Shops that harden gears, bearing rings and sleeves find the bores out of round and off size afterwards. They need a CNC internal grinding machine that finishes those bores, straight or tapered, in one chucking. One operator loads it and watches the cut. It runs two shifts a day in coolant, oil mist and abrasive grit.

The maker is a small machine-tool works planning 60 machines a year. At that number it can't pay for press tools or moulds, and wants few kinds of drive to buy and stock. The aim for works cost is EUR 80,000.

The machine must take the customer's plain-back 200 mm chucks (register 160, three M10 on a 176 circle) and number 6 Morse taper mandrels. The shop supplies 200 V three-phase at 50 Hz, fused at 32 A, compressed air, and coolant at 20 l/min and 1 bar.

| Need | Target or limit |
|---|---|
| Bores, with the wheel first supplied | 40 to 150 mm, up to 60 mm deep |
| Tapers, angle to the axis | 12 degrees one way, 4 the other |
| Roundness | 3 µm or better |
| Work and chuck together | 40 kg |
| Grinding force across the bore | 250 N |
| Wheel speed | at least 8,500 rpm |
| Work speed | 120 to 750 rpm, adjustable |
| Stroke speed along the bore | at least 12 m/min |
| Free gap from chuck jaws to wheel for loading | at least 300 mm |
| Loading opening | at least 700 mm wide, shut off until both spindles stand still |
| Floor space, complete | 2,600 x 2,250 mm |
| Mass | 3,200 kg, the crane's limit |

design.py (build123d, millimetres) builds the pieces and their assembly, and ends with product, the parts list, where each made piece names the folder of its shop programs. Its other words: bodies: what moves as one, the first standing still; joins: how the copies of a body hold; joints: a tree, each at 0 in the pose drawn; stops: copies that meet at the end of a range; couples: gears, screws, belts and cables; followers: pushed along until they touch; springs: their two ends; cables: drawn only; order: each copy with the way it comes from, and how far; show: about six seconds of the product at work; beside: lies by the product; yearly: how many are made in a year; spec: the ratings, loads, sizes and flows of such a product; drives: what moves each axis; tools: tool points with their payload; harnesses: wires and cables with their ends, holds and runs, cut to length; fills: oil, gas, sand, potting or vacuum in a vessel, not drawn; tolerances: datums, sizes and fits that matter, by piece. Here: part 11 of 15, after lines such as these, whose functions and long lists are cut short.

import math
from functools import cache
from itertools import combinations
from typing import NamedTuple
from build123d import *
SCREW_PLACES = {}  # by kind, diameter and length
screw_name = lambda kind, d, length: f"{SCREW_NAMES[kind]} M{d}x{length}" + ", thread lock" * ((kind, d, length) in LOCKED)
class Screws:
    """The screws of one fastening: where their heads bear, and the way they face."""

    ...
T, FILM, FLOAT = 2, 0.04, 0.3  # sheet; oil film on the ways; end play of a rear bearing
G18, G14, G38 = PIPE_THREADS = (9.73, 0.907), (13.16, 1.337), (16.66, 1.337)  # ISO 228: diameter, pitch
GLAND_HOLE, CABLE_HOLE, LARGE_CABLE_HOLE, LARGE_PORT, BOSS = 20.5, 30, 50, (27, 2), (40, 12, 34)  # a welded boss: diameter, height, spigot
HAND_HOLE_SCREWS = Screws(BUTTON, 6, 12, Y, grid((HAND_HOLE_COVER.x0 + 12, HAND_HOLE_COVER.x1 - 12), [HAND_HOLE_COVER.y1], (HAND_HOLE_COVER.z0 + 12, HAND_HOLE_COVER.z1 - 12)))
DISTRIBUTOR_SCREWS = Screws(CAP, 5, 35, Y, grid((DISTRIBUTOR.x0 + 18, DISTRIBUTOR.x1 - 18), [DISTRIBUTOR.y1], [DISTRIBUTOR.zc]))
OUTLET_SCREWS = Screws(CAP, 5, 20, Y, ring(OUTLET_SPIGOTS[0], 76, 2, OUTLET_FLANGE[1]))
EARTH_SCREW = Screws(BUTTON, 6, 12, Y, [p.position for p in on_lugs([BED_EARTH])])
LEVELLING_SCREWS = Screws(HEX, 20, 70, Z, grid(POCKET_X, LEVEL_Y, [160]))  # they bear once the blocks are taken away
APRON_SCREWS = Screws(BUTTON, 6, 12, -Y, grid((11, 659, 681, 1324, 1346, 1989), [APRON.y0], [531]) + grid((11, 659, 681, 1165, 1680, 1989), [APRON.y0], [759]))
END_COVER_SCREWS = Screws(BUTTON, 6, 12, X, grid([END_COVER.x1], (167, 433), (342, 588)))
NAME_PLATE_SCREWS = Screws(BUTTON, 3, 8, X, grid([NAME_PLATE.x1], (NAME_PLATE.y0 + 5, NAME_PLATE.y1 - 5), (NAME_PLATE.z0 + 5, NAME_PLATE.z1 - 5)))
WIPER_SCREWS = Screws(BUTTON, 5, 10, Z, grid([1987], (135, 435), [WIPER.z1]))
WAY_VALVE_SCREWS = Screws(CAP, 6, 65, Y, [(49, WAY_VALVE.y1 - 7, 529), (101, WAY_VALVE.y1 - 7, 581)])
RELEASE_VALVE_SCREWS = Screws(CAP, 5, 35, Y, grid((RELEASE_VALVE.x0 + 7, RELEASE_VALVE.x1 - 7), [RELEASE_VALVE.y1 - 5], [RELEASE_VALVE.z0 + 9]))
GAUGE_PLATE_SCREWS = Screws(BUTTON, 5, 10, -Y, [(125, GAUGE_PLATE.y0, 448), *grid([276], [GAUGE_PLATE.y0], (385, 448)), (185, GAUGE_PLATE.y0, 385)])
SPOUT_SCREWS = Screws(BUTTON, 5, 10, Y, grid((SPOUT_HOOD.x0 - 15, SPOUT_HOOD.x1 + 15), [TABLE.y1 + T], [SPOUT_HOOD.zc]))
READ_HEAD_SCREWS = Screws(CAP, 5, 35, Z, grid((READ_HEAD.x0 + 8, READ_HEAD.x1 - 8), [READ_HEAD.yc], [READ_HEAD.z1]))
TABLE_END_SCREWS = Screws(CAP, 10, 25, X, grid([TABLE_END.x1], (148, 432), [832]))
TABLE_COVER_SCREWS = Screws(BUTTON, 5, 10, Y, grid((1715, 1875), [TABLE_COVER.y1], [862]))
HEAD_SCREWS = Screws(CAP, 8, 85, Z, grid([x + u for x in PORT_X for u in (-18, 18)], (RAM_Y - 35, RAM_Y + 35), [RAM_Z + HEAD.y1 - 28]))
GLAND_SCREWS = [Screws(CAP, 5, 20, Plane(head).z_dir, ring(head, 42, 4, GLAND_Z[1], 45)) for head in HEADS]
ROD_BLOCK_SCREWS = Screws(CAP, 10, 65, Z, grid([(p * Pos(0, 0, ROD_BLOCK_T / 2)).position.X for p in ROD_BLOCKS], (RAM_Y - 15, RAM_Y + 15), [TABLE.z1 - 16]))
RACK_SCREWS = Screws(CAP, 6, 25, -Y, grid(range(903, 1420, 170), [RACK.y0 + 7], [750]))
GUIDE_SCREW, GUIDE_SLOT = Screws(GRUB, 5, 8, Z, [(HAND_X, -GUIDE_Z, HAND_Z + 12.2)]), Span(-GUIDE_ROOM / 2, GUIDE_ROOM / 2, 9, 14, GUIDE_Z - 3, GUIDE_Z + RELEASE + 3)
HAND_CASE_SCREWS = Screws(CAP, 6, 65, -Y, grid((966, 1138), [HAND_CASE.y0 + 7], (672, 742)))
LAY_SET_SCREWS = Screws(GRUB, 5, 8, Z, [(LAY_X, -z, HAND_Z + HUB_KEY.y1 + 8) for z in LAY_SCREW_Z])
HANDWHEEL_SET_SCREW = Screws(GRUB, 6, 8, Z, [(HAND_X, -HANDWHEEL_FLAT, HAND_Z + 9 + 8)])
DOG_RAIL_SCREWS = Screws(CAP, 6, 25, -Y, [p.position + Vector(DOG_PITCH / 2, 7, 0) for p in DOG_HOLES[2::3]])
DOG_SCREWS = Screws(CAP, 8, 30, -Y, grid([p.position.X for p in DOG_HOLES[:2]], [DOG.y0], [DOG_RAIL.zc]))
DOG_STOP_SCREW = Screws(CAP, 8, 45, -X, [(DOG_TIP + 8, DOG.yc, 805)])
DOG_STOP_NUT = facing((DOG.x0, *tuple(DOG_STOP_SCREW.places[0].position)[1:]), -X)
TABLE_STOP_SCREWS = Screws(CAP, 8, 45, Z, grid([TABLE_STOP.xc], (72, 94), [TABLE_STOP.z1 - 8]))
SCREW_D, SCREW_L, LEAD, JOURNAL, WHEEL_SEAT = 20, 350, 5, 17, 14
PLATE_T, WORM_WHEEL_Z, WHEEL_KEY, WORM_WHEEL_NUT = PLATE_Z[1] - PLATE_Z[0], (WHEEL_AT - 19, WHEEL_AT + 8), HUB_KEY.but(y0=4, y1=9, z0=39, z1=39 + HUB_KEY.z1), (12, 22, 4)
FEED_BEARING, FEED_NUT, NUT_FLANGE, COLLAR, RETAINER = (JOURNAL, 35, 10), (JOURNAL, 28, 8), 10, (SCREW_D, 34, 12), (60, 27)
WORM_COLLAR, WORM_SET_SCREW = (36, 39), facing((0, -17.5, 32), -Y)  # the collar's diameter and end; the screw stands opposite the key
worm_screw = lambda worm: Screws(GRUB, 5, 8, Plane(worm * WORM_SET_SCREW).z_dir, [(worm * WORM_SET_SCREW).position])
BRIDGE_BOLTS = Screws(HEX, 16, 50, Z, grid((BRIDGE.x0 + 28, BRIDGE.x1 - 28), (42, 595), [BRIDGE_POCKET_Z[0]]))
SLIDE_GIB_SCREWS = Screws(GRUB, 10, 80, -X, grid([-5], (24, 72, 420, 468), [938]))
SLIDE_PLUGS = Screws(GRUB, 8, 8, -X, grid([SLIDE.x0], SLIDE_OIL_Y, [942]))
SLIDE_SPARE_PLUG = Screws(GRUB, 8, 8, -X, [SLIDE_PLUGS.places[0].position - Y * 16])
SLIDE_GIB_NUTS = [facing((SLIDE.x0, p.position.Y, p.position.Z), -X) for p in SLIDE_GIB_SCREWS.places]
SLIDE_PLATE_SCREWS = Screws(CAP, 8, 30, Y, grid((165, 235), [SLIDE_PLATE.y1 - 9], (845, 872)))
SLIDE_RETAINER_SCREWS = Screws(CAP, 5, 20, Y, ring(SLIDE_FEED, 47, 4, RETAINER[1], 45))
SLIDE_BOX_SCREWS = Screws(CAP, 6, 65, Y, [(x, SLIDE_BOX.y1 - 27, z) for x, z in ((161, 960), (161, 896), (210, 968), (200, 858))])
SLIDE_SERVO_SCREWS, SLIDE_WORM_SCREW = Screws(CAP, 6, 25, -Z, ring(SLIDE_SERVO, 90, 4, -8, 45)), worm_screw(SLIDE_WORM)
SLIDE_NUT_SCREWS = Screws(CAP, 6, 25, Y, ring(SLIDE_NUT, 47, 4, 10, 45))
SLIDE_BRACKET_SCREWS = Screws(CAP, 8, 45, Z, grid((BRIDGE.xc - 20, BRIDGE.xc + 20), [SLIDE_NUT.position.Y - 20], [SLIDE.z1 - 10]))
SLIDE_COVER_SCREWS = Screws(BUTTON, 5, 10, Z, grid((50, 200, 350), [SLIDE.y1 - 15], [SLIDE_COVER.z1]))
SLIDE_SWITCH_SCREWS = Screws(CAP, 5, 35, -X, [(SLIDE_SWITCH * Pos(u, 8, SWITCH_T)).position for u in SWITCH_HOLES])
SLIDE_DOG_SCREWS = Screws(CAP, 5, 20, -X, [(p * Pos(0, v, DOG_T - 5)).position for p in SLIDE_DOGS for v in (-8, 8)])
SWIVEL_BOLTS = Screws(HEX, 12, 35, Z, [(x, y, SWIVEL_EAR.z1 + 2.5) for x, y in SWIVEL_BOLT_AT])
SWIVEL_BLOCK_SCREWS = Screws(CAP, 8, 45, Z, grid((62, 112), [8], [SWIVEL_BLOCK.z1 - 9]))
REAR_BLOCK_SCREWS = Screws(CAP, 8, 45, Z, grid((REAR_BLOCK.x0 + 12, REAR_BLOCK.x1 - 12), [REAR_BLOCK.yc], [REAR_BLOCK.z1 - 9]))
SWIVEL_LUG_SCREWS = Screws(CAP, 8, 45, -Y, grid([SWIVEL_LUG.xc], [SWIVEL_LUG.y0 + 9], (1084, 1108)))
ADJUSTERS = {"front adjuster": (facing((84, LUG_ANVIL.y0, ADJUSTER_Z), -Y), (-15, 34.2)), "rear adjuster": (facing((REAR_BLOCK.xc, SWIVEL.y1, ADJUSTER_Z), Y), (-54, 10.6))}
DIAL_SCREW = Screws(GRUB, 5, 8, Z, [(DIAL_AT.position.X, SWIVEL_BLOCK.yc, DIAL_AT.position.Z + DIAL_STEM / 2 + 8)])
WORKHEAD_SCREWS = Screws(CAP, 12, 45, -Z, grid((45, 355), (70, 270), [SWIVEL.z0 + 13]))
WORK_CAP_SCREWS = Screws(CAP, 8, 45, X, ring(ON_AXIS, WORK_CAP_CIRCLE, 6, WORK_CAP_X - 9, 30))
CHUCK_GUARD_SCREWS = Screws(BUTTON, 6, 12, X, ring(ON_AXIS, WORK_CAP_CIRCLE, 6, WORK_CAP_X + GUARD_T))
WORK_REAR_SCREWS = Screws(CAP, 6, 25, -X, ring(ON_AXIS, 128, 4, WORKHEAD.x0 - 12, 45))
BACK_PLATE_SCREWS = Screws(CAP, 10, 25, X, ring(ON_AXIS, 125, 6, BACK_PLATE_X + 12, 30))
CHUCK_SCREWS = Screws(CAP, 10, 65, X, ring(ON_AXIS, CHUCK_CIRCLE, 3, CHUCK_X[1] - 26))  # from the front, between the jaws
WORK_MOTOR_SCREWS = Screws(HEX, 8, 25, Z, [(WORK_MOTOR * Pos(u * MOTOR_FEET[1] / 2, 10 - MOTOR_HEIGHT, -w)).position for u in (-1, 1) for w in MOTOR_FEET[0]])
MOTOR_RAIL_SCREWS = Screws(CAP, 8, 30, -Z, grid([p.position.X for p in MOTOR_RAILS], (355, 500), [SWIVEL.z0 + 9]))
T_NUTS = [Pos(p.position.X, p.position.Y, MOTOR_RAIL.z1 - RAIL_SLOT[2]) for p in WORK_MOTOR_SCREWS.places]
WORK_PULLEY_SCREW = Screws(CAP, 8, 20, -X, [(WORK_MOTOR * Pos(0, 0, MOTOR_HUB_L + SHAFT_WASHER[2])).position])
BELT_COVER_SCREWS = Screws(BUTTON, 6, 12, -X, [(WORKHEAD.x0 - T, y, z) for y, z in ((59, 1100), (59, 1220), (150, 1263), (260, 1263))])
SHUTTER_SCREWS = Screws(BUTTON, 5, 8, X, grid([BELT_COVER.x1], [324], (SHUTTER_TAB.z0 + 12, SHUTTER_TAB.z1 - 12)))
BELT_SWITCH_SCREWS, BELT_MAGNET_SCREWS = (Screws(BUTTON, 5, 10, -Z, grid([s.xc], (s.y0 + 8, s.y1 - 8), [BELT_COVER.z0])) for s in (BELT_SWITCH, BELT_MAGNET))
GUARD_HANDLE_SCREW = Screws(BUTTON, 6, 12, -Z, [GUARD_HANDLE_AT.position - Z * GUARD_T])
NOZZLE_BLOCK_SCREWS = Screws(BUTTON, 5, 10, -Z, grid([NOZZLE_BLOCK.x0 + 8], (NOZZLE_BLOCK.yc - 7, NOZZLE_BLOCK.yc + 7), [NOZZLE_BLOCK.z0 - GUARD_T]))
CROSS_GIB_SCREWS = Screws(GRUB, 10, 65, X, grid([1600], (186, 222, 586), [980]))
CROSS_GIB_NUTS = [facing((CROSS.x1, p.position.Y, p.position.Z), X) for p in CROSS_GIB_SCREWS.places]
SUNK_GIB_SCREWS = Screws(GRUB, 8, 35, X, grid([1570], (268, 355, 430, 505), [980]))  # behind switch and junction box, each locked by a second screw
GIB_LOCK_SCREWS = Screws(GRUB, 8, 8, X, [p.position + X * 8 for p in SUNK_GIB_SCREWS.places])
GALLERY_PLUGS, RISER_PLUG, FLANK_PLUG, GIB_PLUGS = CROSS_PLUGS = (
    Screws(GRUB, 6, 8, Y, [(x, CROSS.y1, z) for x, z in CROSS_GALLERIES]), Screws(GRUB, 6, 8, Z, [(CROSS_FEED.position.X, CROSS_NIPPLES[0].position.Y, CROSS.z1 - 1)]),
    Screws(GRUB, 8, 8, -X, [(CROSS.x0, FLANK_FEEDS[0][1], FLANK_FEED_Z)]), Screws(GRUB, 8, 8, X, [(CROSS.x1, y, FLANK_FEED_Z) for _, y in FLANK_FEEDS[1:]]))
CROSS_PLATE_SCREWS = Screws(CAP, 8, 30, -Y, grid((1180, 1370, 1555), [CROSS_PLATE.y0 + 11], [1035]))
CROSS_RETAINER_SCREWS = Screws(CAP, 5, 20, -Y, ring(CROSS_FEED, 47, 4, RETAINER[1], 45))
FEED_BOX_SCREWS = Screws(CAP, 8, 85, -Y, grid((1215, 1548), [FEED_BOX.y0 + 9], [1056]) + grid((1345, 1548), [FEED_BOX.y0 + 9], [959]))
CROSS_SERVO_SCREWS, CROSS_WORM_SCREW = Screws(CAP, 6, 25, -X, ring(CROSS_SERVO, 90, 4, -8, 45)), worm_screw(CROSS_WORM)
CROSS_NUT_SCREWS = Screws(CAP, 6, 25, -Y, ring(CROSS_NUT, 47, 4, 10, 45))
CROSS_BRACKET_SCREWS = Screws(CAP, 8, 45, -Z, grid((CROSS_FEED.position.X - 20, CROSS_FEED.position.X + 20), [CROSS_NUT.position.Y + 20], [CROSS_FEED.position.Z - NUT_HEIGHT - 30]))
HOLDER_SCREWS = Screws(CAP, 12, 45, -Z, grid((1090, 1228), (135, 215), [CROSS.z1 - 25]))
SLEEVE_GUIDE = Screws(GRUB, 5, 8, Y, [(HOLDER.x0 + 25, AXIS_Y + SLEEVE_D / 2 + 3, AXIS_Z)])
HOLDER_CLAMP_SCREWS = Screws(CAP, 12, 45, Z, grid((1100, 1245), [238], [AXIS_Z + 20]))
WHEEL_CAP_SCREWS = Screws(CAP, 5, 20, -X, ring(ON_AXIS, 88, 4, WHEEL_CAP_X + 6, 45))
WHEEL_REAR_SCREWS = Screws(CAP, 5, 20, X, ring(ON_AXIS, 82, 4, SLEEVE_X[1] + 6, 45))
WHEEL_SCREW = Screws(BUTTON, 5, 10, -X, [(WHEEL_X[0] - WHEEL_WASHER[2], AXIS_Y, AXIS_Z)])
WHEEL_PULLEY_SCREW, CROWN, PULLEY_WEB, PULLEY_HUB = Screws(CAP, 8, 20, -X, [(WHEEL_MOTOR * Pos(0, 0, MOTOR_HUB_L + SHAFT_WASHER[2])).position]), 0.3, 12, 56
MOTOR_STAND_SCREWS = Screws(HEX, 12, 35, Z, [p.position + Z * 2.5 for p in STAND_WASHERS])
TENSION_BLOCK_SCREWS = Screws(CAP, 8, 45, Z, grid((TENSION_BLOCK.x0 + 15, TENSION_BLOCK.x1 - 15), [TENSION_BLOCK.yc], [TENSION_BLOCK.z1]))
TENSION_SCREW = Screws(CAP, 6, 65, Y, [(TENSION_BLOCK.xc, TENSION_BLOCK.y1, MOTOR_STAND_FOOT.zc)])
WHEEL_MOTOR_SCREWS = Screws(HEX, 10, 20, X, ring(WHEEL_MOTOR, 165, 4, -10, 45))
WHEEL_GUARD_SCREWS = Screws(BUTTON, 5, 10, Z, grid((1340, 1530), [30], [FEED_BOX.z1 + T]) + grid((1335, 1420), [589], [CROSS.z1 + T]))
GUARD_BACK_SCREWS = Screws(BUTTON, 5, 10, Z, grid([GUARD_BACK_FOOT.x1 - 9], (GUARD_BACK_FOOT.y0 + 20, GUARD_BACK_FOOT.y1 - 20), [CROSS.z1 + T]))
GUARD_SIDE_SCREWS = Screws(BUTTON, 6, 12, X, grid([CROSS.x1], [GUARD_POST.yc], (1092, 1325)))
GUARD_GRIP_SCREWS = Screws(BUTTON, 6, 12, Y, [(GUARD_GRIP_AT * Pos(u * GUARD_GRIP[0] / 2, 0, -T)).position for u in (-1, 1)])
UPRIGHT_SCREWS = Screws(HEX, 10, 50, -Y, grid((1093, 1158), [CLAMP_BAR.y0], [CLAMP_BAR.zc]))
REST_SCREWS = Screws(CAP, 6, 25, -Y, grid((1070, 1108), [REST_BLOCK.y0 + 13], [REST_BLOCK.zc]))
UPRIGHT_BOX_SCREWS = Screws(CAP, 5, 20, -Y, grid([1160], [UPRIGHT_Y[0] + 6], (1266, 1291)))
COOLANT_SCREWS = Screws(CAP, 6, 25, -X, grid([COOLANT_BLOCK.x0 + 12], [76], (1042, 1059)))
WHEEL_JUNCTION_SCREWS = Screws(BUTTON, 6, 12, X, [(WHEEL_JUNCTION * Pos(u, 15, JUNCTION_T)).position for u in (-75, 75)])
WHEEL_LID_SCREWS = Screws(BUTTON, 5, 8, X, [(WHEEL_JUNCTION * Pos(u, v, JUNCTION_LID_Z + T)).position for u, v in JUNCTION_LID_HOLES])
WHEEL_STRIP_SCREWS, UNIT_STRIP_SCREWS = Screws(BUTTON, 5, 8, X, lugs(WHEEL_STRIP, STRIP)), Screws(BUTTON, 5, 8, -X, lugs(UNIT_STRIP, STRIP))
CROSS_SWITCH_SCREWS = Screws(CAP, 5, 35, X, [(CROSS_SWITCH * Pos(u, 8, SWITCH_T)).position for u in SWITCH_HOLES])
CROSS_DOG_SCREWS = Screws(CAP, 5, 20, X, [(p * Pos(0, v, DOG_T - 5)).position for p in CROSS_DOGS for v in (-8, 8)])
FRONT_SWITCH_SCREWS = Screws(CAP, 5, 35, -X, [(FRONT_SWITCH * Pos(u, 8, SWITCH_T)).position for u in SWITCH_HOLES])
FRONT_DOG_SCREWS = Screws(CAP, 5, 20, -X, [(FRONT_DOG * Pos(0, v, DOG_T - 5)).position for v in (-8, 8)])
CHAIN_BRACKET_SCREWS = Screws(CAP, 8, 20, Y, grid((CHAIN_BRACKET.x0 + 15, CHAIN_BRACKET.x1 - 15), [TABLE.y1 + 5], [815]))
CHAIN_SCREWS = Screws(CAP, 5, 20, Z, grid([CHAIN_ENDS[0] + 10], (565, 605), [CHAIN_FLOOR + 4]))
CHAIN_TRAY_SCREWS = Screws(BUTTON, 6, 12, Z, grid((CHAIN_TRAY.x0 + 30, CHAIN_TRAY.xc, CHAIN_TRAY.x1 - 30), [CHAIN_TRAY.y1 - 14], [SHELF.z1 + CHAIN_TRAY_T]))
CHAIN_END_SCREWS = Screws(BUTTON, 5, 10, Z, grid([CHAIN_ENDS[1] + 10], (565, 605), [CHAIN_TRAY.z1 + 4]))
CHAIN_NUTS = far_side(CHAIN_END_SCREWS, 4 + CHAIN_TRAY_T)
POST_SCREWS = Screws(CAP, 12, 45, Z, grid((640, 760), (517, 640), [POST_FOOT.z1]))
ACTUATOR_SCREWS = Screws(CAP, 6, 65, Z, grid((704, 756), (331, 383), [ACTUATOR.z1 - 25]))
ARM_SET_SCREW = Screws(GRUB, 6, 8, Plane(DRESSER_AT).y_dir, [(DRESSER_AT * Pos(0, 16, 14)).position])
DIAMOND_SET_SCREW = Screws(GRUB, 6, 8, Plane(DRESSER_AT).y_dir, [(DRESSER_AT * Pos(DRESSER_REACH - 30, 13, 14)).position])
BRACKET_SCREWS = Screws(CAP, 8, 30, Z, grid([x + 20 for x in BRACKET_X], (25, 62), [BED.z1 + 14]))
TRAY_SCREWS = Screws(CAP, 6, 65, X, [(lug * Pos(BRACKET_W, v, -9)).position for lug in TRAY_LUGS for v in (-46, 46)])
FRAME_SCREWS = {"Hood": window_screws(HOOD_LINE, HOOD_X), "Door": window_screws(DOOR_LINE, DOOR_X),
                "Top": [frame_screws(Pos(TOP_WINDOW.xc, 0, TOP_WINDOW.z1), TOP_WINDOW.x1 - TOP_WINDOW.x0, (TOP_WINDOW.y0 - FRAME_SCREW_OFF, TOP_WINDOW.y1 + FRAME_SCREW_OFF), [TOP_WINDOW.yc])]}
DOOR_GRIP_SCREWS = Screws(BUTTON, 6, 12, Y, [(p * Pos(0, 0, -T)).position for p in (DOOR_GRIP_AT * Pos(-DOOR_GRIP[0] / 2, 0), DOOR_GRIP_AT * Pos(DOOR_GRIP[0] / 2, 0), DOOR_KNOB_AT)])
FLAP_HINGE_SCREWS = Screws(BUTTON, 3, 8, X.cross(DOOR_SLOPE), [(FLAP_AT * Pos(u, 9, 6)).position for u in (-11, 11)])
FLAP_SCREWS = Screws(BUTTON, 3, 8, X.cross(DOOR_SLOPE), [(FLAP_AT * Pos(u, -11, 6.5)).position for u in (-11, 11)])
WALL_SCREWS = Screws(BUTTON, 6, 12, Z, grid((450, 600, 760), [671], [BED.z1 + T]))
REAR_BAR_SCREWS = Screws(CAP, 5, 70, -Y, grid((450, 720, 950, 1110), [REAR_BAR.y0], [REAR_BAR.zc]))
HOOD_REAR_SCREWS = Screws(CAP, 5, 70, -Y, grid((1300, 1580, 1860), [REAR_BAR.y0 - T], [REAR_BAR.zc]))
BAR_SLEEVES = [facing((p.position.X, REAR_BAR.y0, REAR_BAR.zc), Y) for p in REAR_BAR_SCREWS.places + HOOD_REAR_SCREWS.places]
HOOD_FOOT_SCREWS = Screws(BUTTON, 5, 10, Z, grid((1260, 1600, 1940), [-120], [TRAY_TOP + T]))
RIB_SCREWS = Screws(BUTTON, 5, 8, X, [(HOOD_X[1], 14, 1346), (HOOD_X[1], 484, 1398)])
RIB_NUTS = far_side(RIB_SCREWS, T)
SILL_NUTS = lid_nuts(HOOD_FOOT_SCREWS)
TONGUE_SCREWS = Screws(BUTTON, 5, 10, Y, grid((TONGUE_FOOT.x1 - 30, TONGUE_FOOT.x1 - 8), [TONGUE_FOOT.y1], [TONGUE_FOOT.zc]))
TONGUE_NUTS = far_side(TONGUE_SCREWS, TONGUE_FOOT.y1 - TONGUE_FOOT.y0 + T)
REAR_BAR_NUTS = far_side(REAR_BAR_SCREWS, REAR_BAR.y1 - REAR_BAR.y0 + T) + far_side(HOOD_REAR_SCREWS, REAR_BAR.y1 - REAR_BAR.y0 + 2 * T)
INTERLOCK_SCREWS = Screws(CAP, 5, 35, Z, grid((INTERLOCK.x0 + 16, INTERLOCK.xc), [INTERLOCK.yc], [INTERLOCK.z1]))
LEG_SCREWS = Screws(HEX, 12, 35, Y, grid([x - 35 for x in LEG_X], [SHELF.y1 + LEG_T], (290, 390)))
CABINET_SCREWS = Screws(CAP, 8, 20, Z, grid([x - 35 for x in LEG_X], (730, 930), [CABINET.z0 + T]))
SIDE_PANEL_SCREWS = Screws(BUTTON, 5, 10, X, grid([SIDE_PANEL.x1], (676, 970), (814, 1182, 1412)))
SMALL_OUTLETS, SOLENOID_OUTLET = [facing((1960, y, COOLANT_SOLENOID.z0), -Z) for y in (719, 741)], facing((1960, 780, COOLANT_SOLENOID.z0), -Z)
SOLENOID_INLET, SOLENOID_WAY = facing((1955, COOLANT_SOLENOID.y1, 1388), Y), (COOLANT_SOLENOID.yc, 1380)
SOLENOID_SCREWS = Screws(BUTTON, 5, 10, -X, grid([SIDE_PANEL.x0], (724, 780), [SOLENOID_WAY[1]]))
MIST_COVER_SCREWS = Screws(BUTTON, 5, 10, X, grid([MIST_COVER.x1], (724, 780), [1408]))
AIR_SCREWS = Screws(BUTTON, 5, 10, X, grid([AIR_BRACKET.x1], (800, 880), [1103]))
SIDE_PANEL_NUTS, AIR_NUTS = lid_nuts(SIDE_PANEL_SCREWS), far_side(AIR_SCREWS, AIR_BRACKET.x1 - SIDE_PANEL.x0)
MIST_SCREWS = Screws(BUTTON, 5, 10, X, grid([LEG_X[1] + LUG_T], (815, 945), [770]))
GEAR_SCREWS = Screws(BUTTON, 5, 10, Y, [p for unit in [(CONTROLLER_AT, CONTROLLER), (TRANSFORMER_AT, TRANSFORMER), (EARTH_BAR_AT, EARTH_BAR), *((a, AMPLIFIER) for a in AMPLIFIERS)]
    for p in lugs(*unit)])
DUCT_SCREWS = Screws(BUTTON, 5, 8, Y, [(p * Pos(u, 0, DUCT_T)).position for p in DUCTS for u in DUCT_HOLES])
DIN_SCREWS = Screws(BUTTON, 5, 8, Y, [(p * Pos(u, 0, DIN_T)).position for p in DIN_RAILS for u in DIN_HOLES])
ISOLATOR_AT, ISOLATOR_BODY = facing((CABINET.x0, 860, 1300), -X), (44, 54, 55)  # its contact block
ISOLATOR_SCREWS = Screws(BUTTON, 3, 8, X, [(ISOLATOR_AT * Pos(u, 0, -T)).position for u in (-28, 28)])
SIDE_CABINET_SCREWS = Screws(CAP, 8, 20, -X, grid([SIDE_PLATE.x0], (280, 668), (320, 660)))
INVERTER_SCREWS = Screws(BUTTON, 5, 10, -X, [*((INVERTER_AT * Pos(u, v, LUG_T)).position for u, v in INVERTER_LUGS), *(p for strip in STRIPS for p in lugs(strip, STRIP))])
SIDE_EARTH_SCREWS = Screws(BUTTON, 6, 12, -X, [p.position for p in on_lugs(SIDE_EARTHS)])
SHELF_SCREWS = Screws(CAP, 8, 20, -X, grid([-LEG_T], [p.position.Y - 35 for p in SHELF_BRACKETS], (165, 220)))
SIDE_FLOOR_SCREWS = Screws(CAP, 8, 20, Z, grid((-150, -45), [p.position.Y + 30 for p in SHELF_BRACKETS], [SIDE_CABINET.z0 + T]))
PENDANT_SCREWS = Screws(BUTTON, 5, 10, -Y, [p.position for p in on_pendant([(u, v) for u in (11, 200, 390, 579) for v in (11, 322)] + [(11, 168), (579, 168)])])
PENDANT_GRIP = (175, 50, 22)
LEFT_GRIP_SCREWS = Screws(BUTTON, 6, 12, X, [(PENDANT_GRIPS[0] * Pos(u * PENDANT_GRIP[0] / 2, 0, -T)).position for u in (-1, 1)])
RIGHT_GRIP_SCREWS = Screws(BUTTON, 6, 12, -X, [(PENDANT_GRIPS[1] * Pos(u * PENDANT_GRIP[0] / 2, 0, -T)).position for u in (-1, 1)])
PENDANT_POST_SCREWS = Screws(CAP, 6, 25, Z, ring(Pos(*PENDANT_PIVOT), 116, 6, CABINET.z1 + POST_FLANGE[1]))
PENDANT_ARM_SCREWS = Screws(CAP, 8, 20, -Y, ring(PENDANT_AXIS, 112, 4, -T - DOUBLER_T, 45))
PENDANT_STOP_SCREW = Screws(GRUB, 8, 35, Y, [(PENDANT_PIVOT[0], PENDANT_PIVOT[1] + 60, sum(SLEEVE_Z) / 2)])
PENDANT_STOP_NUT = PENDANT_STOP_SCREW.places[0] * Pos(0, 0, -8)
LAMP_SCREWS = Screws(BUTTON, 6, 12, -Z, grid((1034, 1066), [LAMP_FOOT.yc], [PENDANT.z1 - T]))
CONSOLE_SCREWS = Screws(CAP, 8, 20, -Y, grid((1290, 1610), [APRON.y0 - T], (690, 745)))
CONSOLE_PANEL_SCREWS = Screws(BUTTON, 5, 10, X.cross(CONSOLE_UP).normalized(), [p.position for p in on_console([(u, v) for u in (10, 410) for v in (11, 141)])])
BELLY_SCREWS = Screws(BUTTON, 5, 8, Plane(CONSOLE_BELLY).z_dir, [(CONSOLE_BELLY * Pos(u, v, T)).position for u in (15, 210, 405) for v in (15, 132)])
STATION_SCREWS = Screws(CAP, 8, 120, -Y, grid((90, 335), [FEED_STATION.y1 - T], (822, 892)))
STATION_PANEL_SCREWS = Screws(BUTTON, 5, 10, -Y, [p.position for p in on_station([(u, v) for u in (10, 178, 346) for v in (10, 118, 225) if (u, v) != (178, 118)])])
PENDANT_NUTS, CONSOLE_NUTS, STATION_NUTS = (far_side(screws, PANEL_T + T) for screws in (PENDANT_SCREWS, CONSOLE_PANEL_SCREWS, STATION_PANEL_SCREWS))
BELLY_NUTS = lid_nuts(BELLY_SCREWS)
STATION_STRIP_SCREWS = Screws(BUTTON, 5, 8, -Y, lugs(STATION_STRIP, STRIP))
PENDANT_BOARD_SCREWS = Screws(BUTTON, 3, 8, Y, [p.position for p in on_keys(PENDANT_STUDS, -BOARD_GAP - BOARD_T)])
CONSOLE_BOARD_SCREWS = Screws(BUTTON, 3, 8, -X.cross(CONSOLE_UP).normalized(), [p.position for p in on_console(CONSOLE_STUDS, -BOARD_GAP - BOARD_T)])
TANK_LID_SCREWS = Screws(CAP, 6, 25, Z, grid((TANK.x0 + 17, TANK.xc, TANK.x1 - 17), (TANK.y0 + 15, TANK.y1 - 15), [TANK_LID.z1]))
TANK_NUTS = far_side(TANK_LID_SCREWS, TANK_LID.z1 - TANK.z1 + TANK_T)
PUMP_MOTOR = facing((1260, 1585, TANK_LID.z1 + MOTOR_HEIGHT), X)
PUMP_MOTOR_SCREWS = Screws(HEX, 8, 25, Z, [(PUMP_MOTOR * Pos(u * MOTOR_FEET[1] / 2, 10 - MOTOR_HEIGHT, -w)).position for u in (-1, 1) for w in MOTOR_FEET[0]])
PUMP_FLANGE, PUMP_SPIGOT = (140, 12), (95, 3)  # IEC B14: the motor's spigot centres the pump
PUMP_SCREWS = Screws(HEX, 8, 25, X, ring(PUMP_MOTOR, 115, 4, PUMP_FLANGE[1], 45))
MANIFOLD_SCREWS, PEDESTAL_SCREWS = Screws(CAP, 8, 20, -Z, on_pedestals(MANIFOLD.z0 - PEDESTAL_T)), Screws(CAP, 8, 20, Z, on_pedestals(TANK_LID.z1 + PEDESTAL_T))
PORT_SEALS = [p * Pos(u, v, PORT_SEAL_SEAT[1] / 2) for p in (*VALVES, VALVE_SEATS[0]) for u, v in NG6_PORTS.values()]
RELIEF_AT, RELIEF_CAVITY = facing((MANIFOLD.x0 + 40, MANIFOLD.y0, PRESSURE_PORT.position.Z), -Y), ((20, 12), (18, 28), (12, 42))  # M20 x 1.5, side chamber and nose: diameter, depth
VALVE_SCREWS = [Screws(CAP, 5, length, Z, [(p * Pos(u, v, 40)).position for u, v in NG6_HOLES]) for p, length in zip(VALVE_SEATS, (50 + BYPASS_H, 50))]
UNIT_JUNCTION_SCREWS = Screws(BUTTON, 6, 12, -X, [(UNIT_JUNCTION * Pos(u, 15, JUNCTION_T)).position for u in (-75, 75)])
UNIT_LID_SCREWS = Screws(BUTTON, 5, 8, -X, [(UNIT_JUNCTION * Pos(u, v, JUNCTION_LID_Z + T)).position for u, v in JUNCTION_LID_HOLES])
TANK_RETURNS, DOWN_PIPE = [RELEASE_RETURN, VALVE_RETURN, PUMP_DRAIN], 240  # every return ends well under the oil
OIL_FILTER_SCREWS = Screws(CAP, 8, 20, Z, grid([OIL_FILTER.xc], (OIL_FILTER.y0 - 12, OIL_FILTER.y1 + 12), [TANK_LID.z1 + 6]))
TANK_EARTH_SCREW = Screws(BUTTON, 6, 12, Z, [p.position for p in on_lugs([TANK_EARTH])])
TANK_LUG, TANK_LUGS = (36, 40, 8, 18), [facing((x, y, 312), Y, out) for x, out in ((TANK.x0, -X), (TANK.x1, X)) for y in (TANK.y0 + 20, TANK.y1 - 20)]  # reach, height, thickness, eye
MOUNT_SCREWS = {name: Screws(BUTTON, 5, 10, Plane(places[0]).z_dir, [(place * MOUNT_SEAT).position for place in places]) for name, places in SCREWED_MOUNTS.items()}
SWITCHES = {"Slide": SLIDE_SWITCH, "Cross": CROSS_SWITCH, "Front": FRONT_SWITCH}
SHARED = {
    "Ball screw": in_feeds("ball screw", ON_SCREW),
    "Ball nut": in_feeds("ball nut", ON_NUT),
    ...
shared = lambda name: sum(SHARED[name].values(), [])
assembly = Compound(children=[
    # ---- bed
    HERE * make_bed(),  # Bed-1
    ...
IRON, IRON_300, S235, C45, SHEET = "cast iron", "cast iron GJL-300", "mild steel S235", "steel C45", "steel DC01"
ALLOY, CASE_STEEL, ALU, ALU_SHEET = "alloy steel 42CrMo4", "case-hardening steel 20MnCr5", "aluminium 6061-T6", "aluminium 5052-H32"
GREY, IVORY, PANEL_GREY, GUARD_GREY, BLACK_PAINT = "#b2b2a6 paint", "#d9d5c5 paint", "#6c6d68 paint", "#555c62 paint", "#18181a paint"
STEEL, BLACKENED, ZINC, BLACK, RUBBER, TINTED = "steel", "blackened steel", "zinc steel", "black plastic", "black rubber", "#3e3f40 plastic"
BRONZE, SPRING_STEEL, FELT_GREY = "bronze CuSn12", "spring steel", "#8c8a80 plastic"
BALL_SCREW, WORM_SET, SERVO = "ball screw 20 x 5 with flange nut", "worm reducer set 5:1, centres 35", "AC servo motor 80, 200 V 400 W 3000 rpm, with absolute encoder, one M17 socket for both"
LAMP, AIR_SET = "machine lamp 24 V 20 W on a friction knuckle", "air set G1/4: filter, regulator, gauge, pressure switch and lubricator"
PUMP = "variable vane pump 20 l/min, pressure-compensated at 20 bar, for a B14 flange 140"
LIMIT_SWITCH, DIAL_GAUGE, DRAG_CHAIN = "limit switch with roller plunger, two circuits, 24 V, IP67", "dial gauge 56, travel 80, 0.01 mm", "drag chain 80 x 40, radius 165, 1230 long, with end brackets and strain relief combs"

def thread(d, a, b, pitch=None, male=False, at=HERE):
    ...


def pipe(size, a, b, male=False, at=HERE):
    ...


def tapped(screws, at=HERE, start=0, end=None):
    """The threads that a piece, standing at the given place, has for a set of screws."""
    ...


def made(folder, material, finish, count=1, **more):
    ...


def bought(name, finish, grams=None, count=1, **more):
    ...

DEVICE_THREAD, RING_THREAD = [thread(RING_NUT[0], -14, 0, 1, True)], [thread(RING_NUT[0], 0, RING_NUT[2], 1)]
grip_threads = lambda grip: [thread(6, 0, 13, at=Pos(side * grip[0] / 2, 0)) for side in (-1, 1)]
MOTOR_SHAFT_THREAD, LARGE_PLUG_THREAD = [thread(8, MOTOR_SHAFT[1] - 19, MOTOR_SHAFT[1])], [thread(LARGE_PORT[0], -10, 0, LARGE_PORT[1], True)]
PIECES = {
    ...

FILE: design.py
    "Coolant solenoid": bought("solenoid valve block for coolant, G3/8, three outlets, 24 V 10 W, M12 socket", "brass", 1400, threads=[
        *tapped(SOLENOID_SCREWS, start=T), *tapped(MIST_COVER_SCREWS, start=T), *(pipe(G18, -9, 0, at=p) for p in SMALL_OUTLETS), *(pipe(G38, -13, 0, at=p) for p in (SOLENOID_OUTLET, SOLENOID_INLET))]),
    "Cabinet door stop": made("cabinet_door_stop", S235, GREY),
    "Gear plate": made("gear_plate", "galvanised steel DX51D", ZINC),
    "Isolator": bought("lockable main switch, 3 poles, 200 V 32 A", "#b0281e plastic", 220, threads=tapped(ISOLATOR_SCREWS, ISOLATOR_AT, T, ISOLATOR_SCREWS.length + 1)),
    "Mains plug": bought("mains plug, 3 poles and earth, 200 V 32 A", "#2a4f9a plastic", 260),
    "Controller": bought("grinding controller, two servo axes and two proportional outputs, 24 V 60 W, field supplies fused at 2 A", "#3c3f44 plastic", 3200),
    "Servo amplifier": bought("servo amplifier 200 V 400 W, with safe torque off", "#3c3f44 plastic", 1500, count=2),
    "Transformer": bought("control transformer 200 V to 100 V, 500 VA", "#55585a paint", 8500),
    "Earth bar": bought("earth bar, 12 ways", "brass", 140),
    "Cable duct": bought("slotted wiring duct 40 x 60, 640 long", "#8e9294 plastic", 210, count=2),
    "Mounting rail": bought("DIN rail 35 x 7.5, 640 long", ZINC, 210, count=2),
    "Breaker": bought("circuit breaker, 3 poles, 200 V 16 A, twin terminals", "#d8d8d2 plastic", 350, count=4),
    "Control breaker": bought("circuit breaker, 2 poles, 200 V 4 A, curve D", "#d8d8d2 plastic", 240),
    "Contactor": bought("contactor with overload relay, 200 V 12 A, coil 24 V, mirror contact, terminals for two wires", "#55585a plastic", 450, count=2),
    "Power supply": bought("power supply 100 V to 24 V 10 A", "aluminium", 650),
    "Safety relay": bought("safety relay 24 V with guard lock output and standstill monitor for two motors, outputs limited to 1 A", "#d8b820 plastic", 420),
    "Terminal row": bought("terminal block, 42 ways, 4 mm2, 32 A", "#9a9c9a plastic", 420, count=2),
    "Air set": bought(AIR_SET, "#c4c4bc paint", 1660),
    "Regulator knob": bought(AIR_SET, BLACK, 40),
    "Pressure switch": bought(AIR_SET, BLACK, 60),
    "Mist unit": bought("oil mist lubricator with filter, G1/4", "#c4c4bc paint", 3200),
    "Shelf bracket": made("shelf_bracket", S235, IVORY, count=2),
    "Inverter cabinet": made("inverter_cabinet", SHEET, IVORY),
    "Inverter frame": made("inverter_frame", SHEET, IVORY),
    "Inverter rim": made("inverter_rim", SHEET, IVORY, count=2),
    "Inverter plate": made("inverter_plate", SHEET, IVORY),
    "Inverter": bought("inverter 200 V 2.2 kW, with safe torque off", "#4a4d54 plastic", 2400),
    "Cabinet door": made("cabinet_door", SHEET, GREY),
    "Cabinet gasket": bought("foam gasket 14 x 25", RUBBER, material="foam"),
    "Inverter door": made("inverter_door", SHEET, IVORY),
    "Inverter gasket": bought("foam gasket 14 x 9", RUBBER, material="foam"),
    # stations
    "Pendant post": made("pendant_post", S235, GREY),
    "Post flange": made("post_flange", S235, GREY),
    "Pendant arm": made("pendant_arm", IRON, GREY, threads=tapped(PENDANT_STOP_SCREW, start=8, end=29)),
    "Pendant case": made("pendant_case", SHEET, GREY),
    "Pendant doubler": made("pendant_doubler", S235, GREY),
    "Pendant frame": made("pendant_frame", SHEET, GREY),
    "Pendant panel": made("pendant_panel", ALU_SHEET, BLACK_PAINT),
    "Key plate": made("key_plate", ALU_SHEET, BLACK_PAINT),
    "Pendant board": made("pendant_board", "FR4", "green plastic"),
    "Pendant red key": bought("key switch 19 with lamp, red", "#9c2850 plastic", 4, count=3),
    "Long display": bought("serial LED display, 8 digits, 5 V", "#5a1c28 plastic", 25, count=3),
    "Meter": bought("edgewise panel meter 68 x 21", "#e4e4dc plastic", 50, count=2),
    "Wheel change lamp": bought("LED pilot lamp 6, 24 V, red", "#7a1c22 plastic", 3),
    "Pilot lamp": bought("LED pilot lamp 6, 24 V, green", "#2c6a58 plastic", 3, count=5),
    "Feed selector": bought("rotary switch 22, 12 ways, 24 V", BLACK, 55, count=3, threads=DEVICE_THREAD),
    "Blanking plug": bought("blanking plug 22", BLACK, 10, threads=DEVICE_THREAD),
    "Power lamp": bought("pilot lamp 22, 24 V, white", "#eeeadc plastic", 35, threads=DEVICE_THREAD),
    "Emergency stop": bought("emergency stop button 40, 24 V, two break contacts and a signal contact", "#e8604a plastic", 70, threads=DEVICE_THREAD),
    "Pendant grip": bought("bow handle 175, M6", BLACK, 130, count=2, threads=grip_threads(PENDANT_GRIP)),
    "Lamp foot": bought(LAMP, "#8a8a86 paint", 300, threads=tapped(LAMP_SCREWS, start=T)),
    "Lamp head": bought(LAMP, "aluminium", 900),
    "Lamp bezel": bought(LAMP, BLACK, 20, count=2),
    "Lamp glass": bought(LAMP, "clear", 60, material="glass"),
    "Console body": made("console_body", SHEET, GREY),
    "Console back": made("console_back", SHEET, GREY),
    "Console belly plate": made("console_belly_plate", SHEET, GREY),
    "Console panel": made("console_panel", ALU_SHEET, BLACK_PAINT),
    "Console board": made("console_board", "FR4", "green plastic"),
    "Console black key": bought("key switch 19 with lamp, black", BLACK, 4),
    "Station carrier": made("station_carrier", IRON, GREY),
    "Station case": made("station_case", SHEET, GREY),
    "Station frame": made("station_frame", SHEET, GREY),
    "Station panel": made("station_panel", ALU_SHEET, PANEL_GREY),
    "Station stop button": bought("push button 22, 24 V, red", "#8a2024 plastic", 35, threads=DEVICE_THREAD),
    "Station start button": bought("push button 22, 24 V, green", "#24503a plastic", 35, threads=DEVICE_THREAD),
    "Pulse dial": bought("manual pulse generator 90, 100 pulses, 24 V", "aluminium", 320, threads=DEVICE_THREAD),
    # power unit
    "Tank foot": made("tank_foot", SHEET, GREY, count=2),
    "Tank": made("tank", SHEET, GREY),
    "Tank frame": made("tank_frame", SHEET, GREY),
    "Baffle": made("baffle", SHEET, GREY),
    "Strap": made("strap", S235, GREY),
    "Lifting eye": made("lifting_eye", S235, GREY, count=len(TANK_LUGS)),
    "Clinch nut M6": bought("CLINCH M6", ZINC, count=len(TANK_NUTS)),
    "Tank gasket": made("tank_gasket", "rubber NBR", RUBBER),
    "Sight glass": bought("oil sight glass M27 x 2", "aluminium", 30, threads=LARGE_PLUG_THREAD),
    "Breather": bought("filler breather M27 x 2, 10 micron", BLACK, 45, threads=LARGE_PLUG_THREAD),
    "Strainer": bought("suction strainer on a standpipe, M27 x 2, 150 micron", ZINC, 520, threads=[thread(LARGE_PORT[0], 0, 9, LARGE_PORT[1], True)]),
    "Tank lid": made("tank_lid", S235, GREY),
    "Pump motor": bought("induction motor IEC 90L B34, 200 V 1.5 kW 4 poles", GREY, 19500, threads=tapped(PUMP_SCREWS, PUMP_MOTOR, PUMP_FLANGE[1])),
    "Pump": bought(PUMP, BLACK_PAINT, 7000),
    "Pedestal": made("pedestal", S235, GREY, count=2),
    "Pedestal rib": made("pedestal_rib", S235, GREY, count=2),
    "Manifold": made("manifold", S235, BLACK_PAINT),
    "Relief valve": bought("cartridge relief valve M20 x 1.5, 30 l/min, set to 25 bar", ZINC, 190, threads=[thread(RELIEF_CAVITY[0][0], -10, 0, 1.5, True)]),
    "Pressure gauge": bought("pressure gauge 63, 0 to 40 bar, G1/4", "stainless steel", 200, threads=[pipe(G14, -12, 0, True)]),
    "Port seal": bought("ORING 9x1.8", RUBBER, count=len(PORT_SEALS), material="rubber NBR"),
    "Direction valve": bought("proportional direction valve NG6, 4/3, 16 l/min, all ports shut at rest, two solenoids 24 V 30 W", BLACK_PAINT, 1900, count=2),
    "Bypass valve": bought("sandwich valve NG6, 2/2 between A and B, shut at rest, solenoid 24 V 19 W", BLACK_PAINT, 1100),
    "Pressure filter": bought("pressure filter G3/8, 10 micron, 30 l/min, 110 bar, with clogging indicator", BLACK_PAINT, 1500),
    "Return pipe": bought("hose coupling G3/8 with down pipe 14 x 240", ZINC, 140, count=len(TANK_RETURNS), threads=[pipe(G38, -12, 0, True)]),
    "Pump motor shaft": bought("induction motor IEC 90L B34, 200 V 1.5 kW 4 poles", STEEL, 420, threads=MOTOR_SHAFT_THREAD),
    "Pump rotor": bought(PUMP, STEEL, 1200),
    # feed drives, and other pieces that serve in several places
    "Ball screw": bought(BALL_SCREW, STEEL, 900, threads=[thread(JOURNAL, 2 * FEED_BEARING[2] - 1, WORM_WHEEL_Z[0], 1, True), thread(WORM_WHEEL_NUT[0], WORM_WHEEL_Z[1] - 1, WORM_WHEEL_Z[1] + 6, 1, True)]),
    "Ball nut": bought(BALL_SCREW, STEEL, 330),
    "Nut bracket": made("nut_bracket", C45, STEEL),
    "Stop collar": bought("clamp collar 20 x 34 x 12", BLACKENED, 55),
    "Stop buffer": bought("buffer ring 20 x 34 x 3", RUBBER, 2, material="rubber PU"),
    "Feed bearing inner ring": bought("angular contact bearing 7003, 17 x 35 x 10", STEEL, 14),
    "Feed bearing outer ring": bought("angular contact bearing 7003, 17 x 35 x 10", STEEL, 22),
    "Bearing retainer": made("bearing_retainer", C45, STEEL),
    "Ball screw locknut": bought("locknut M17 x 1", BLACKENED, 22, threads=[thread(JOURNAL, 0, FEED_NUT[2], 1)]),
    "Worm wheel": bought(WORM_SET, "bronze", 250),
    "Parallel key": bought("parallel key 5 x 5 x 25", STEEL, 5),
    "Worm wheel locknut": bought("locknut M12 x 1", BLACKENED, 7, threads=[thread(WORM_WHEEL_NUT[0], 0, WORM_WHEEL_NUT[2], 1)]),
    "Worm": bought(WORM_SET, STEEL, 470, threads=[thread(5, -8, 0, at=WORM_SET_SCREW)]),
    "Worm bearing inner ring": bought("angular contact ball bearing 7006, 30 x 55 x 13", STEEL, 40),
    "Worm bearing outer ring": bought("angular contact ball bearing 7006, 30 x 55 x 13", STEEL, 75),

    "Worm tail inner ring": bought("angular contact ball bearing 7901, 12 x 24 x 6", STEEL, 4),
    "Worm tail outer ring": bought("angular contact ball bearing 7901, 12 x 24 x 6", STEEL, 7),
    "Seal holder": made("seal_holder", C45, STEEL),
    "Worm seal": bought("shaft seal 30 x 42 x 7", RUBBER, 8, material="rubber NBR"),
    "Servo": bought(SERVO, BLACK_PAINT, 2700),
    "Servo shaft": bought(SERVO, STEEL, 175),
    "Lip seal": bought("lip seal 20 x 26 x 4", RUBBER, 2, material="rubber NBR"),
    "Limit switch": bought(LIMIT_SWITCH, "#2c3038 plastic", 105),
    "Switch plunger": bought(LIMIT_SWITCH, STEEL, 15),
    "Switch dog": made("switch_dog", C45, BLACKENED),
    "Gib nut": bought("ISO4035 M10", ZINC),
    "Wiper": made("wiper", "felt", FELT_GREY),
    "Nipple": bought("lubricating nipple M6", ZINC, 6, threads=[thread(6, -6, 0, male=True)]),
    "Dowel": bought("dowel pin with pulling thread M6, ISO 8735, 12 x 40", STEEL, 33),
    "Pipe plug": bought("socket plug G1/8", BLACKENED, 4, threads=[pipe(G18, -8, 0, True)]),
    "Pipe union": bought("stud coupling G1/8 for tube 6", "brass", 20, threads=[pipe(G18, -8, 0, True)]),
    "Hose union": bought("hose coupling G3/8 with a nipple for a bore of 10", ZINC, 65, threads=[pipe(G38, -12, 0, True)]),
    "Hose tail": bought("hose tail M27 x 2 for hose 25", "brass", 110, threads=[thread(LARGE_PORT[0], -12, 0, LARGE_PORT[1], True)]),
    "Boss": made("boss", S235, GREY),
    "Screw plug": bought("screw plug M27 x 2", BLACKENED, 70, threads=LARGE_PLUG_THREAD),
    "Washer M12": bought("ISO7089 M12", BLACKENED),
    "Shaft washer": bought("washer 9 x 34 x 3", ZINC, 20),
    "Nut M8": bought("ISO4032 M8", BLACKENED),
    "Eye bolt": bought("eye bolt DIN 580 M8", ZINC, 60, threads=[thread(8, -13, 0, male=True)]),
    "Cable gland": bought("cable gland M20 x 1.5 for 7 to 13, seal with a hole for each cable", "#77797a plastic", 12, threads=[thread(20, -8, 0, 1.5, True)]),
    "Small cable gland": bought("cable gland M20 x 1.5 for 4 to 8, seal with a hole for each cable", "#77797a plastic", 12, threads=[thread(20, -8, 0, 1.5, True)]),
    "Gland nut": bought("gland nut M20 x 1.5", "#77797a plastic", 3, threads=[thread(20, 0, 4, 1.5)]),
    "Cable bush": bought("cable grommet 30 with tie tongue", RUBBER, 3, material="rubber EPDM"),
    "Large cable bush": bought("cable grommet 50 with tie tongue", RUBBER, 6, material="rubber EPDM"),
    "Clinch nut M5": bought("CLINCH M5", ZINC),
    "Stud": bought("STUD M6x25", ZINC),
    "Nut M6": bought("ISO4032 M6", ZINC),
    "Toothed washer": bought("toothed lock washer DIN 6798 A 6.4", ZINC, 0.4),
    "Tie mount": bought("cable tie mount 26 x 21, self-adhesive, with a hole for M5", BLACK, 3, material="PA6"),
    "Junction box": made("junction_box", SHEET, GREY),
    "Junction frame": made("junction_frame", SHEET, GREY),
    "Junction gasket": made("junction_gasket", "rubber NBR", RUBBER),
    "Junction lid": made("junction_lid", SHEET, GREY),
    "Hinge pin": bought("weld-on hinge 60 x 12", IVORY, 35, material=S235),
    "Hinge socket": bought("weld-on hinge 60 x 12", IVORY, 30, material=S235),
    "Latch housing": bought("quarter-turn latch", "chrome", 25, threads=DEVICE_THREAD),
    "Latch spindle": bought("quarter-turn latch", "chrome"),
    "Latch cam": bought("quarter-turn latch", ZINC),
    "Ring nut": bought("ring nut M22 x 1", BLACK, 4, threads=RING_THREAD),
    "Standoff": bought("STANDOFF M3x12", ZINC),
    "Ivory key": bought("key switch 19 with lamp, ivory", "#e6e0cc plastic", 4),
    "Green key": bought("key switch 19 with lamp, green", "#6cc05a plastic", 4),
    "Short display": bought("serial LED display, 3 digits, 5 V", "#5a1c28 plastic", 10),
    "Selector": bought("selector switch 22, 24 V", BLACK, 45, threads=DEVICE_THREAD),
    "Joystick": bought("joystick switch 22, 24 V", BLACK, 70, threads=DEVICE_THREAD),
    "Speed knob": bought("potentiometer 22, 10 k", BLACK, 45, threads=DEVICE_THREAD),
    "Terminal strip": bought("terminal strip, 12 ways, 20 A, two forks a screw", BLACK, 110),
    **{screw_name(kind, d, length): bought(f"{kind} M{d}x{length}", BLACKENED, count=len(places)) for (kind, d, length), places in SCREW_PLACES.items()},
}


def copy_names():
    """The copies of each piece, and of each use of a shared piece."""
    names = {name: [f"{name}-{k + 1}" for k in range(len(shared(name)) if name in SHARED else count)] for name, (count, _) in PIECES.items()}
    for name, uses in SHARED.items():
        copies = iter(names[name])
        names |= {use: [next(copies) for _ in places] for use, places in uses.items()}
    return names | {f"{name}-{k + 1}": [copy] for name, copies in names.items() for k, copy in enumerate(copies)}


COPIES = copy_names()


def every(*names):
    """All copies of each piece, use or fastening; a group's name stands for itself."""
    return [copy for name in names for copy in (name.copies if isinstance(name, Screws) else [name] if name[0] == "@" else COPIES[name])]


def one(name):
    return every(name)[0]


def in_feed(name, *uses):
    return every(*(f"{name} {use}" for use in uses))


TURNS_WITH_SCREW = ("ball screw", "bearing inner ring", "screw locknut", "stop collar", "stop buffer", "worm wheel", "wheel key", "wheel locknut")
TURNS_WITH_WORM = ("servo shaft", "worm", "worm bearing inner ring", "worm tail inner ring")
FEED_HOUSING = ("bearing outer ring", "bearing retainer", "screw seal", "worm bearing outer ring", "worm tail outer ring", "seal holder", "worm seal", "servo", "plate dowel")
earth_stud = lambda name: [f"{name} {piece}" for piece in ("stud", "earth washer", "nut")]


BODIES = {
    "frame": every("Bed"),
    "table": every("Table", "Table end", "Table cover", "Piston", "Piston seal", "Piston rod", "Rod block", "Rod nut", "Rack", "Dog rail", "Table dog", "Dog stop nut",
        TABLE_END_SCREWS, TABLE_COVER_SCREWS, ROD_BLOCK_SCREWS, RACK_SCREWS, DOG_RAIL_SCREWS, DOG_SCREWS, DOG_STOP_SCREW, "Saddle", "Cross dog", "Chain bracket", "Chain upper run",
        "Front dog", FRONT_DOG_SCREWS, "Spout hood", SPOUT_SCREWS,
        "Table wiper", "Vee wiper", "Table scale", "T-bolt", "Saddle washer", "Saddle nut", "Saddle wiper", "Saddle nipple", CROSS_DOG_SCREWS, CHAIN_BRACKET_SCREWS, CHAIN_SCREWS, "Cross ball nut", "Cross nut bracket", CROSS_NUT_SCREWS, CROSS_BRACKET_SCREWS),
    "lay shaft": every("Lay shaft", "Rack pinion", "Lay gear", "Lay gear key", "Pinion key", LAY_SET_SCREWS),

    "release": every("Release plunger", "Plunger seal", GUIDE_SCREW),
    "handwheel": every("Hand shaft", "Handwheel", "Handwheel dial", "Crank handle", "Thrust washer", HANDWHEEL_SET_SCREW),
    "work slide": every("Work slide", "Slide gib", "Slide gib nut", "Slide cover", "Slide dog", "Swivel pin", "Swivel washer", "Swivel block", "Dial gauge", SLIDE_PLUGS,
        SLIDE_GIB_SCREWS, SLIDE_COVER_SCREWS, SLIDE_DOG_SCREWS, SWIVEL_BOLTS, SWIVEL_BLOCK_SCREWS, DIAL_SCREW, "Slide ball nut", "Slide nut bracket", SLIDE_NUT_SCREWS,
        SLIDE_BRACKET_SCREWS, "Slide nipple", "Rear block", REAR_BLOCK_SCREWS, "Swivel scale", SLIDE_SPARE_PLUG),
    "gauge plunger": every("Gauge plunger"),
    **{name: [copy] for name, copy in zip(ADJUSTERS, every("Adjuster"))},
    "slide screw": in_feed("Slide", *TURNS_WITH_SCREW),
    "slide servo": in_feed("Slide", *TURNS_WITH_WORM) + SLIDE_WORM_SCREW.copies,
    "workhead": every("Swivel plate", "Workhead", "Swivel lug", "Work nipple", "Work front outer ring", "Work rear outer ring", "Work cap", "Work rear cap", "Chuck guard back",
        "Chuck guard shroud", "Chuck guard wing", "Chuck guard handle", "Work motor", "Work belt", "Belt cover", "Belt cover floor", "Belt cover flange", "Belt door striker", "Belt hinge pin",
        "Belt cover shutter", SHUTTER_SCREWS,
        WORKHEAD_SCREWS, SWIVEL_LUG_SCREWS, WORK_CAP_SCREWS, WORK_REAR_SCREWS, GUARD_HANDLE_SCREW, WORK_MOTOR_SCREWS, BELT_COVER_SCREWS, "Outer spacer", "Workhead dowel",
        "Motor rail", "T-nut", MOTOR_RAIL_SCREWS, "Nozzle block", "Nozzle inlet", "Guard valve", "Guard nozzle", NOZZLE_BLOCK_SCREWS, CHUCK_GUARD_SCREWS,
        "Belt door switch", BELT_SWITCH_SCREWS, "Belt gland", "Belt gland nut"),
    "belt door": every("Belt door", "Belt hinge socket", "Belt latch housing", "Belt latch nut", "Interlock magnet", BELT_MAGNET_SCREWS),
    "belt latch": every("Belt latch spindle", "Belt latch cam"),
    "work spindle": every("Work spindle", "Work front inner ring", "Work rear inner ring", "Work front locknut", "Work tail locknut", "Work spacer", "Work key", "Work pulley",
        "Inner spacer", "Back plate", "Chuck", BACK_PLATE_SCREWS, CHUCK_SCREWS),
    "work motor": every("Work motor shaft", "Work motor pulley", "Work pulley washer", WORK_PULLEY_SCREW),
    "cross slide": every(*(piece for name in ("Flank", "Ledge", "Corner") for piece in (f"{name} mount", MOUNT_SCREWS[name])),
        "Cross slide", "Cross gib", "Cross gib nut", "Cross nipple", "Cross bearing plate", "Feed box", "Feed box plug", "Feed end plug", "Cross key plug", "Spindle holder",
        "Spindle sleeve", "Wheel outer ring", "Wheel cap", "Wheel rear cap", "Motor stand", "Front stand gusset", "Rear stand gusset", SLEEVE_GUIDE, "Wheel motor", "Wheel belt", "Wheel belt guard", "Wheel belt guard back",
        "Wheel belt guard post", "Wheel belt guard side", "Belt guard grip", "Upright", "Clamp bar", "Rest block", "Upright box", "Coolant block", "Wheelhead valve",
        "Coolant nozzle", "Wheelhead box", "Wheelhead lid", "Junction gland", "Switch gland", "Junction gland nut", "Cross limit switch", CROSS_GIB_SCREWS, CROSS_PLATE_SCREWS, FEED_BOX_SCREWS,
        HOLDER_SCREWS, HOLDER_CLAMP_SCREWS, WHEEL_CAP_SCREWS, WHEEL_REAR_SCREWS, MOTOR_STAND_SCREWS, WHEEL_MOTOR_SCREWS, WHEEL_GUARD_SCREWS, GUARD_SIDE_SCREWS, GUARD_GRIP_SCREWS,
        UPRIGHT_SCREWS, REST_SCREWS, UPRIGHT_BOX_SCREWS, COOLANT_SCREWS, WHEEL_JUNCTION_SCREWS, WHEEL_LID_SCREWS, CROSS_SWITCH_SCREWS, *in_feed("Cross", *FEED_HOUSING),
        CROSS_RETAINER_SCREWS, CROSS_SERVO_SCREWS, "Holder dowel", "Mist union", "Preload ring", "Preload spring", "Stand washer", "Tension block", TENSION_BLOCK_SCREWS, TENSION_SCREW,
        "Coolant plug", "Coolant inlet", "Wheelhead strip", "Wheelhead box frame", "Wheelhead lid gasket", *earth_stud("Wheelhead box"), WHEEL_STRIP_SCREWS, "Wheel belt guard baffle",
        "Front limit switch", FRONT_SWITCH_SCREWS, SUNK_GIB_SCREWS, GIB_LOCK_SCREWS, *CROSS_PLUGS, GUARD_BACK_SCREWS),
    **{f"{name.lower()} switch": every(f"{name} switch plunger") for name in SWITCHES},
    "chain bend": every("Drag chain"),
    "cross screw": in_feed("Cross", *TURNS_WITH_SCREW),
    "cross servo": in_feed("Cross", *TURNS_WITH_WORM) + CROSS_WORM_SCREW.copies,
    "wheel spindle": every("Wheel spindle", "Wheel inner ring", "Wheel bearing locknut", "Wheel pulley", "Wheel tail locknut", "Quill", "Grinding wheel", "Wheel washer", WHEEL_SCREW),
    "wheel motor": every("Wheel motor shaft", "Wheel motor pulley", "Wheel pulley washer", WHEEL_PULLEY_SCREW),
    "dresser": every("Dresser shaft", "Dresser arm", "Diamond", ARM_SET_SCREW, DIAMOND_SET_SCREW),
    "door": every("Door", "Door rib", "Door pane", "Door pane gasket", "Top pane", "Top pane gasket", "Front roller", "Rear roller", "Roller nut", "Door grip", "Door knob", "Flap hinge leaf", "Interlock tongue", DOOR_GRIP_SCREWS, FLAP_HINGE_SCREWS,
        TONGUE_SCREWS, "Tongue nut", "Door pane frame", "Top pane frame", "Door standoff", "Top standoff", *FRAME_SCREWS["Door"], *FRAME_SCREWS["Top"]),
    "flap": every("Flap hinge knuckle", "Flap", FLAP_SCREWS),
    "cabinet door": every("Cabinet door", "Cabinet hinge socket", "Cabinet gasket", "Cabinet latch housing", "Cabinet latch nut", "Outlet filter", *earth_stud("Cabinet door")),
    "cabinet latch": every("Cabinet latch spindle", "Cabinet latch cam"),
    "inverter door": every("Inverter door", "Inverter hinge socket", "Inverter gasket", "Inverter latch housing", "Inverter latch nut", *earth_stud("Inverter door")),
    "inverter latch": every("Inverter latch spindle", "Inverter latch cam"),
    "pendant": every("Pendant arm", "Pendant stop nut", "Pendant case", "Pendant panel", "Pendant board", "Pendant standoff", "Pendant ivory key", "Pendant green key",
        "Pendant red key", "Long display", "Pendant display", "Meter", "Wheel change lamp", "Pilot lamp", "Pendant selector", "Feed selector", "Work speed knob", "Cross joystick", "Blanking plug", "Power lamp",
        "Emergency stop", "Pendant ring nut", "Pendant grip", "Pendant eye bolt", "Pendant eye nut", "Lamp foot", PENDANT_SCREWS, PENDANT_BOARD_SCREWS, LEFT_GRIP_SCREWS,
        RIGHT_GRIP_SCREWS, PENDANT_ARM_SCREWS, PENDANT_STOP_SCREW, LAMP_SCREWS, "Pendant frame", "Pendant doubler", "Pendant nut", "Key plate", "Pendant bush",
        "Pendant case mount", "Pendant panel mount"),
    "lamp": every("Lamp head", "Lamp bezel", "Lamp glass"),
    "pump": every("Pump motor shaft", "Pump rotor"),
}


def join(how, onto, *names):
    return [[copy, one(onto), how] for copy in every(*names)]


def dowelled(name, *pieces):
    return [pair for piece in pieces for pair in join("press", piece, name)]


def feed_joins(name, plate, box):
    return [*join("clamp", f"{name} ball screw", f"{name} stop collar"), *join("press", plate, f"{name} screw seal"), *join("press", box, *in_feed(name, "seal holder", "worm tail outer ring")),
            *(pair for k in (1, 2) for pair in join("glue", f"{name} stop collar-{k}", f"{name} stop buffer-{k}")),
            *join("press", f"{name} seal holder", f"{name} worm seal"), *join("press", f"{name} worm", *in_feed(name, "worm bearing inner ring", "worm tail inner ring"))]


# Clinched nuts and studs, and grommets in their holes, stand as pressed
JOINS = [
    *(["Bed-1", copy, "rests"] for copy in every("Floor block")), *join("glue", "Cabinet side panel-1", "Data plate"),
    *join("press", "Bed", "Hand drive bush-1", "Hand drive bush-2"), *join("press", "Hand case", "Hand drive bush-3"),
    *join("press", "Rod gland-1", "Rod wiper-1"), *join("press", "Rod gland-2", "Rod wiper-2"),
    *join("glue", "Table", "Table wiper", "Vee wiper", "Table scale"), *join("glue", "Bridge", "Bridge wiper"), *join("glue", "Saddle", "Saddle wiper"),
    *dowelled("Bridge dowel", "Bed", "Bridge"), *dowelled("Workhead dowel", "Swivel plate", "Workhead"), *dowelled("Holder dowel", "Cross slide", "Spindle holder"),
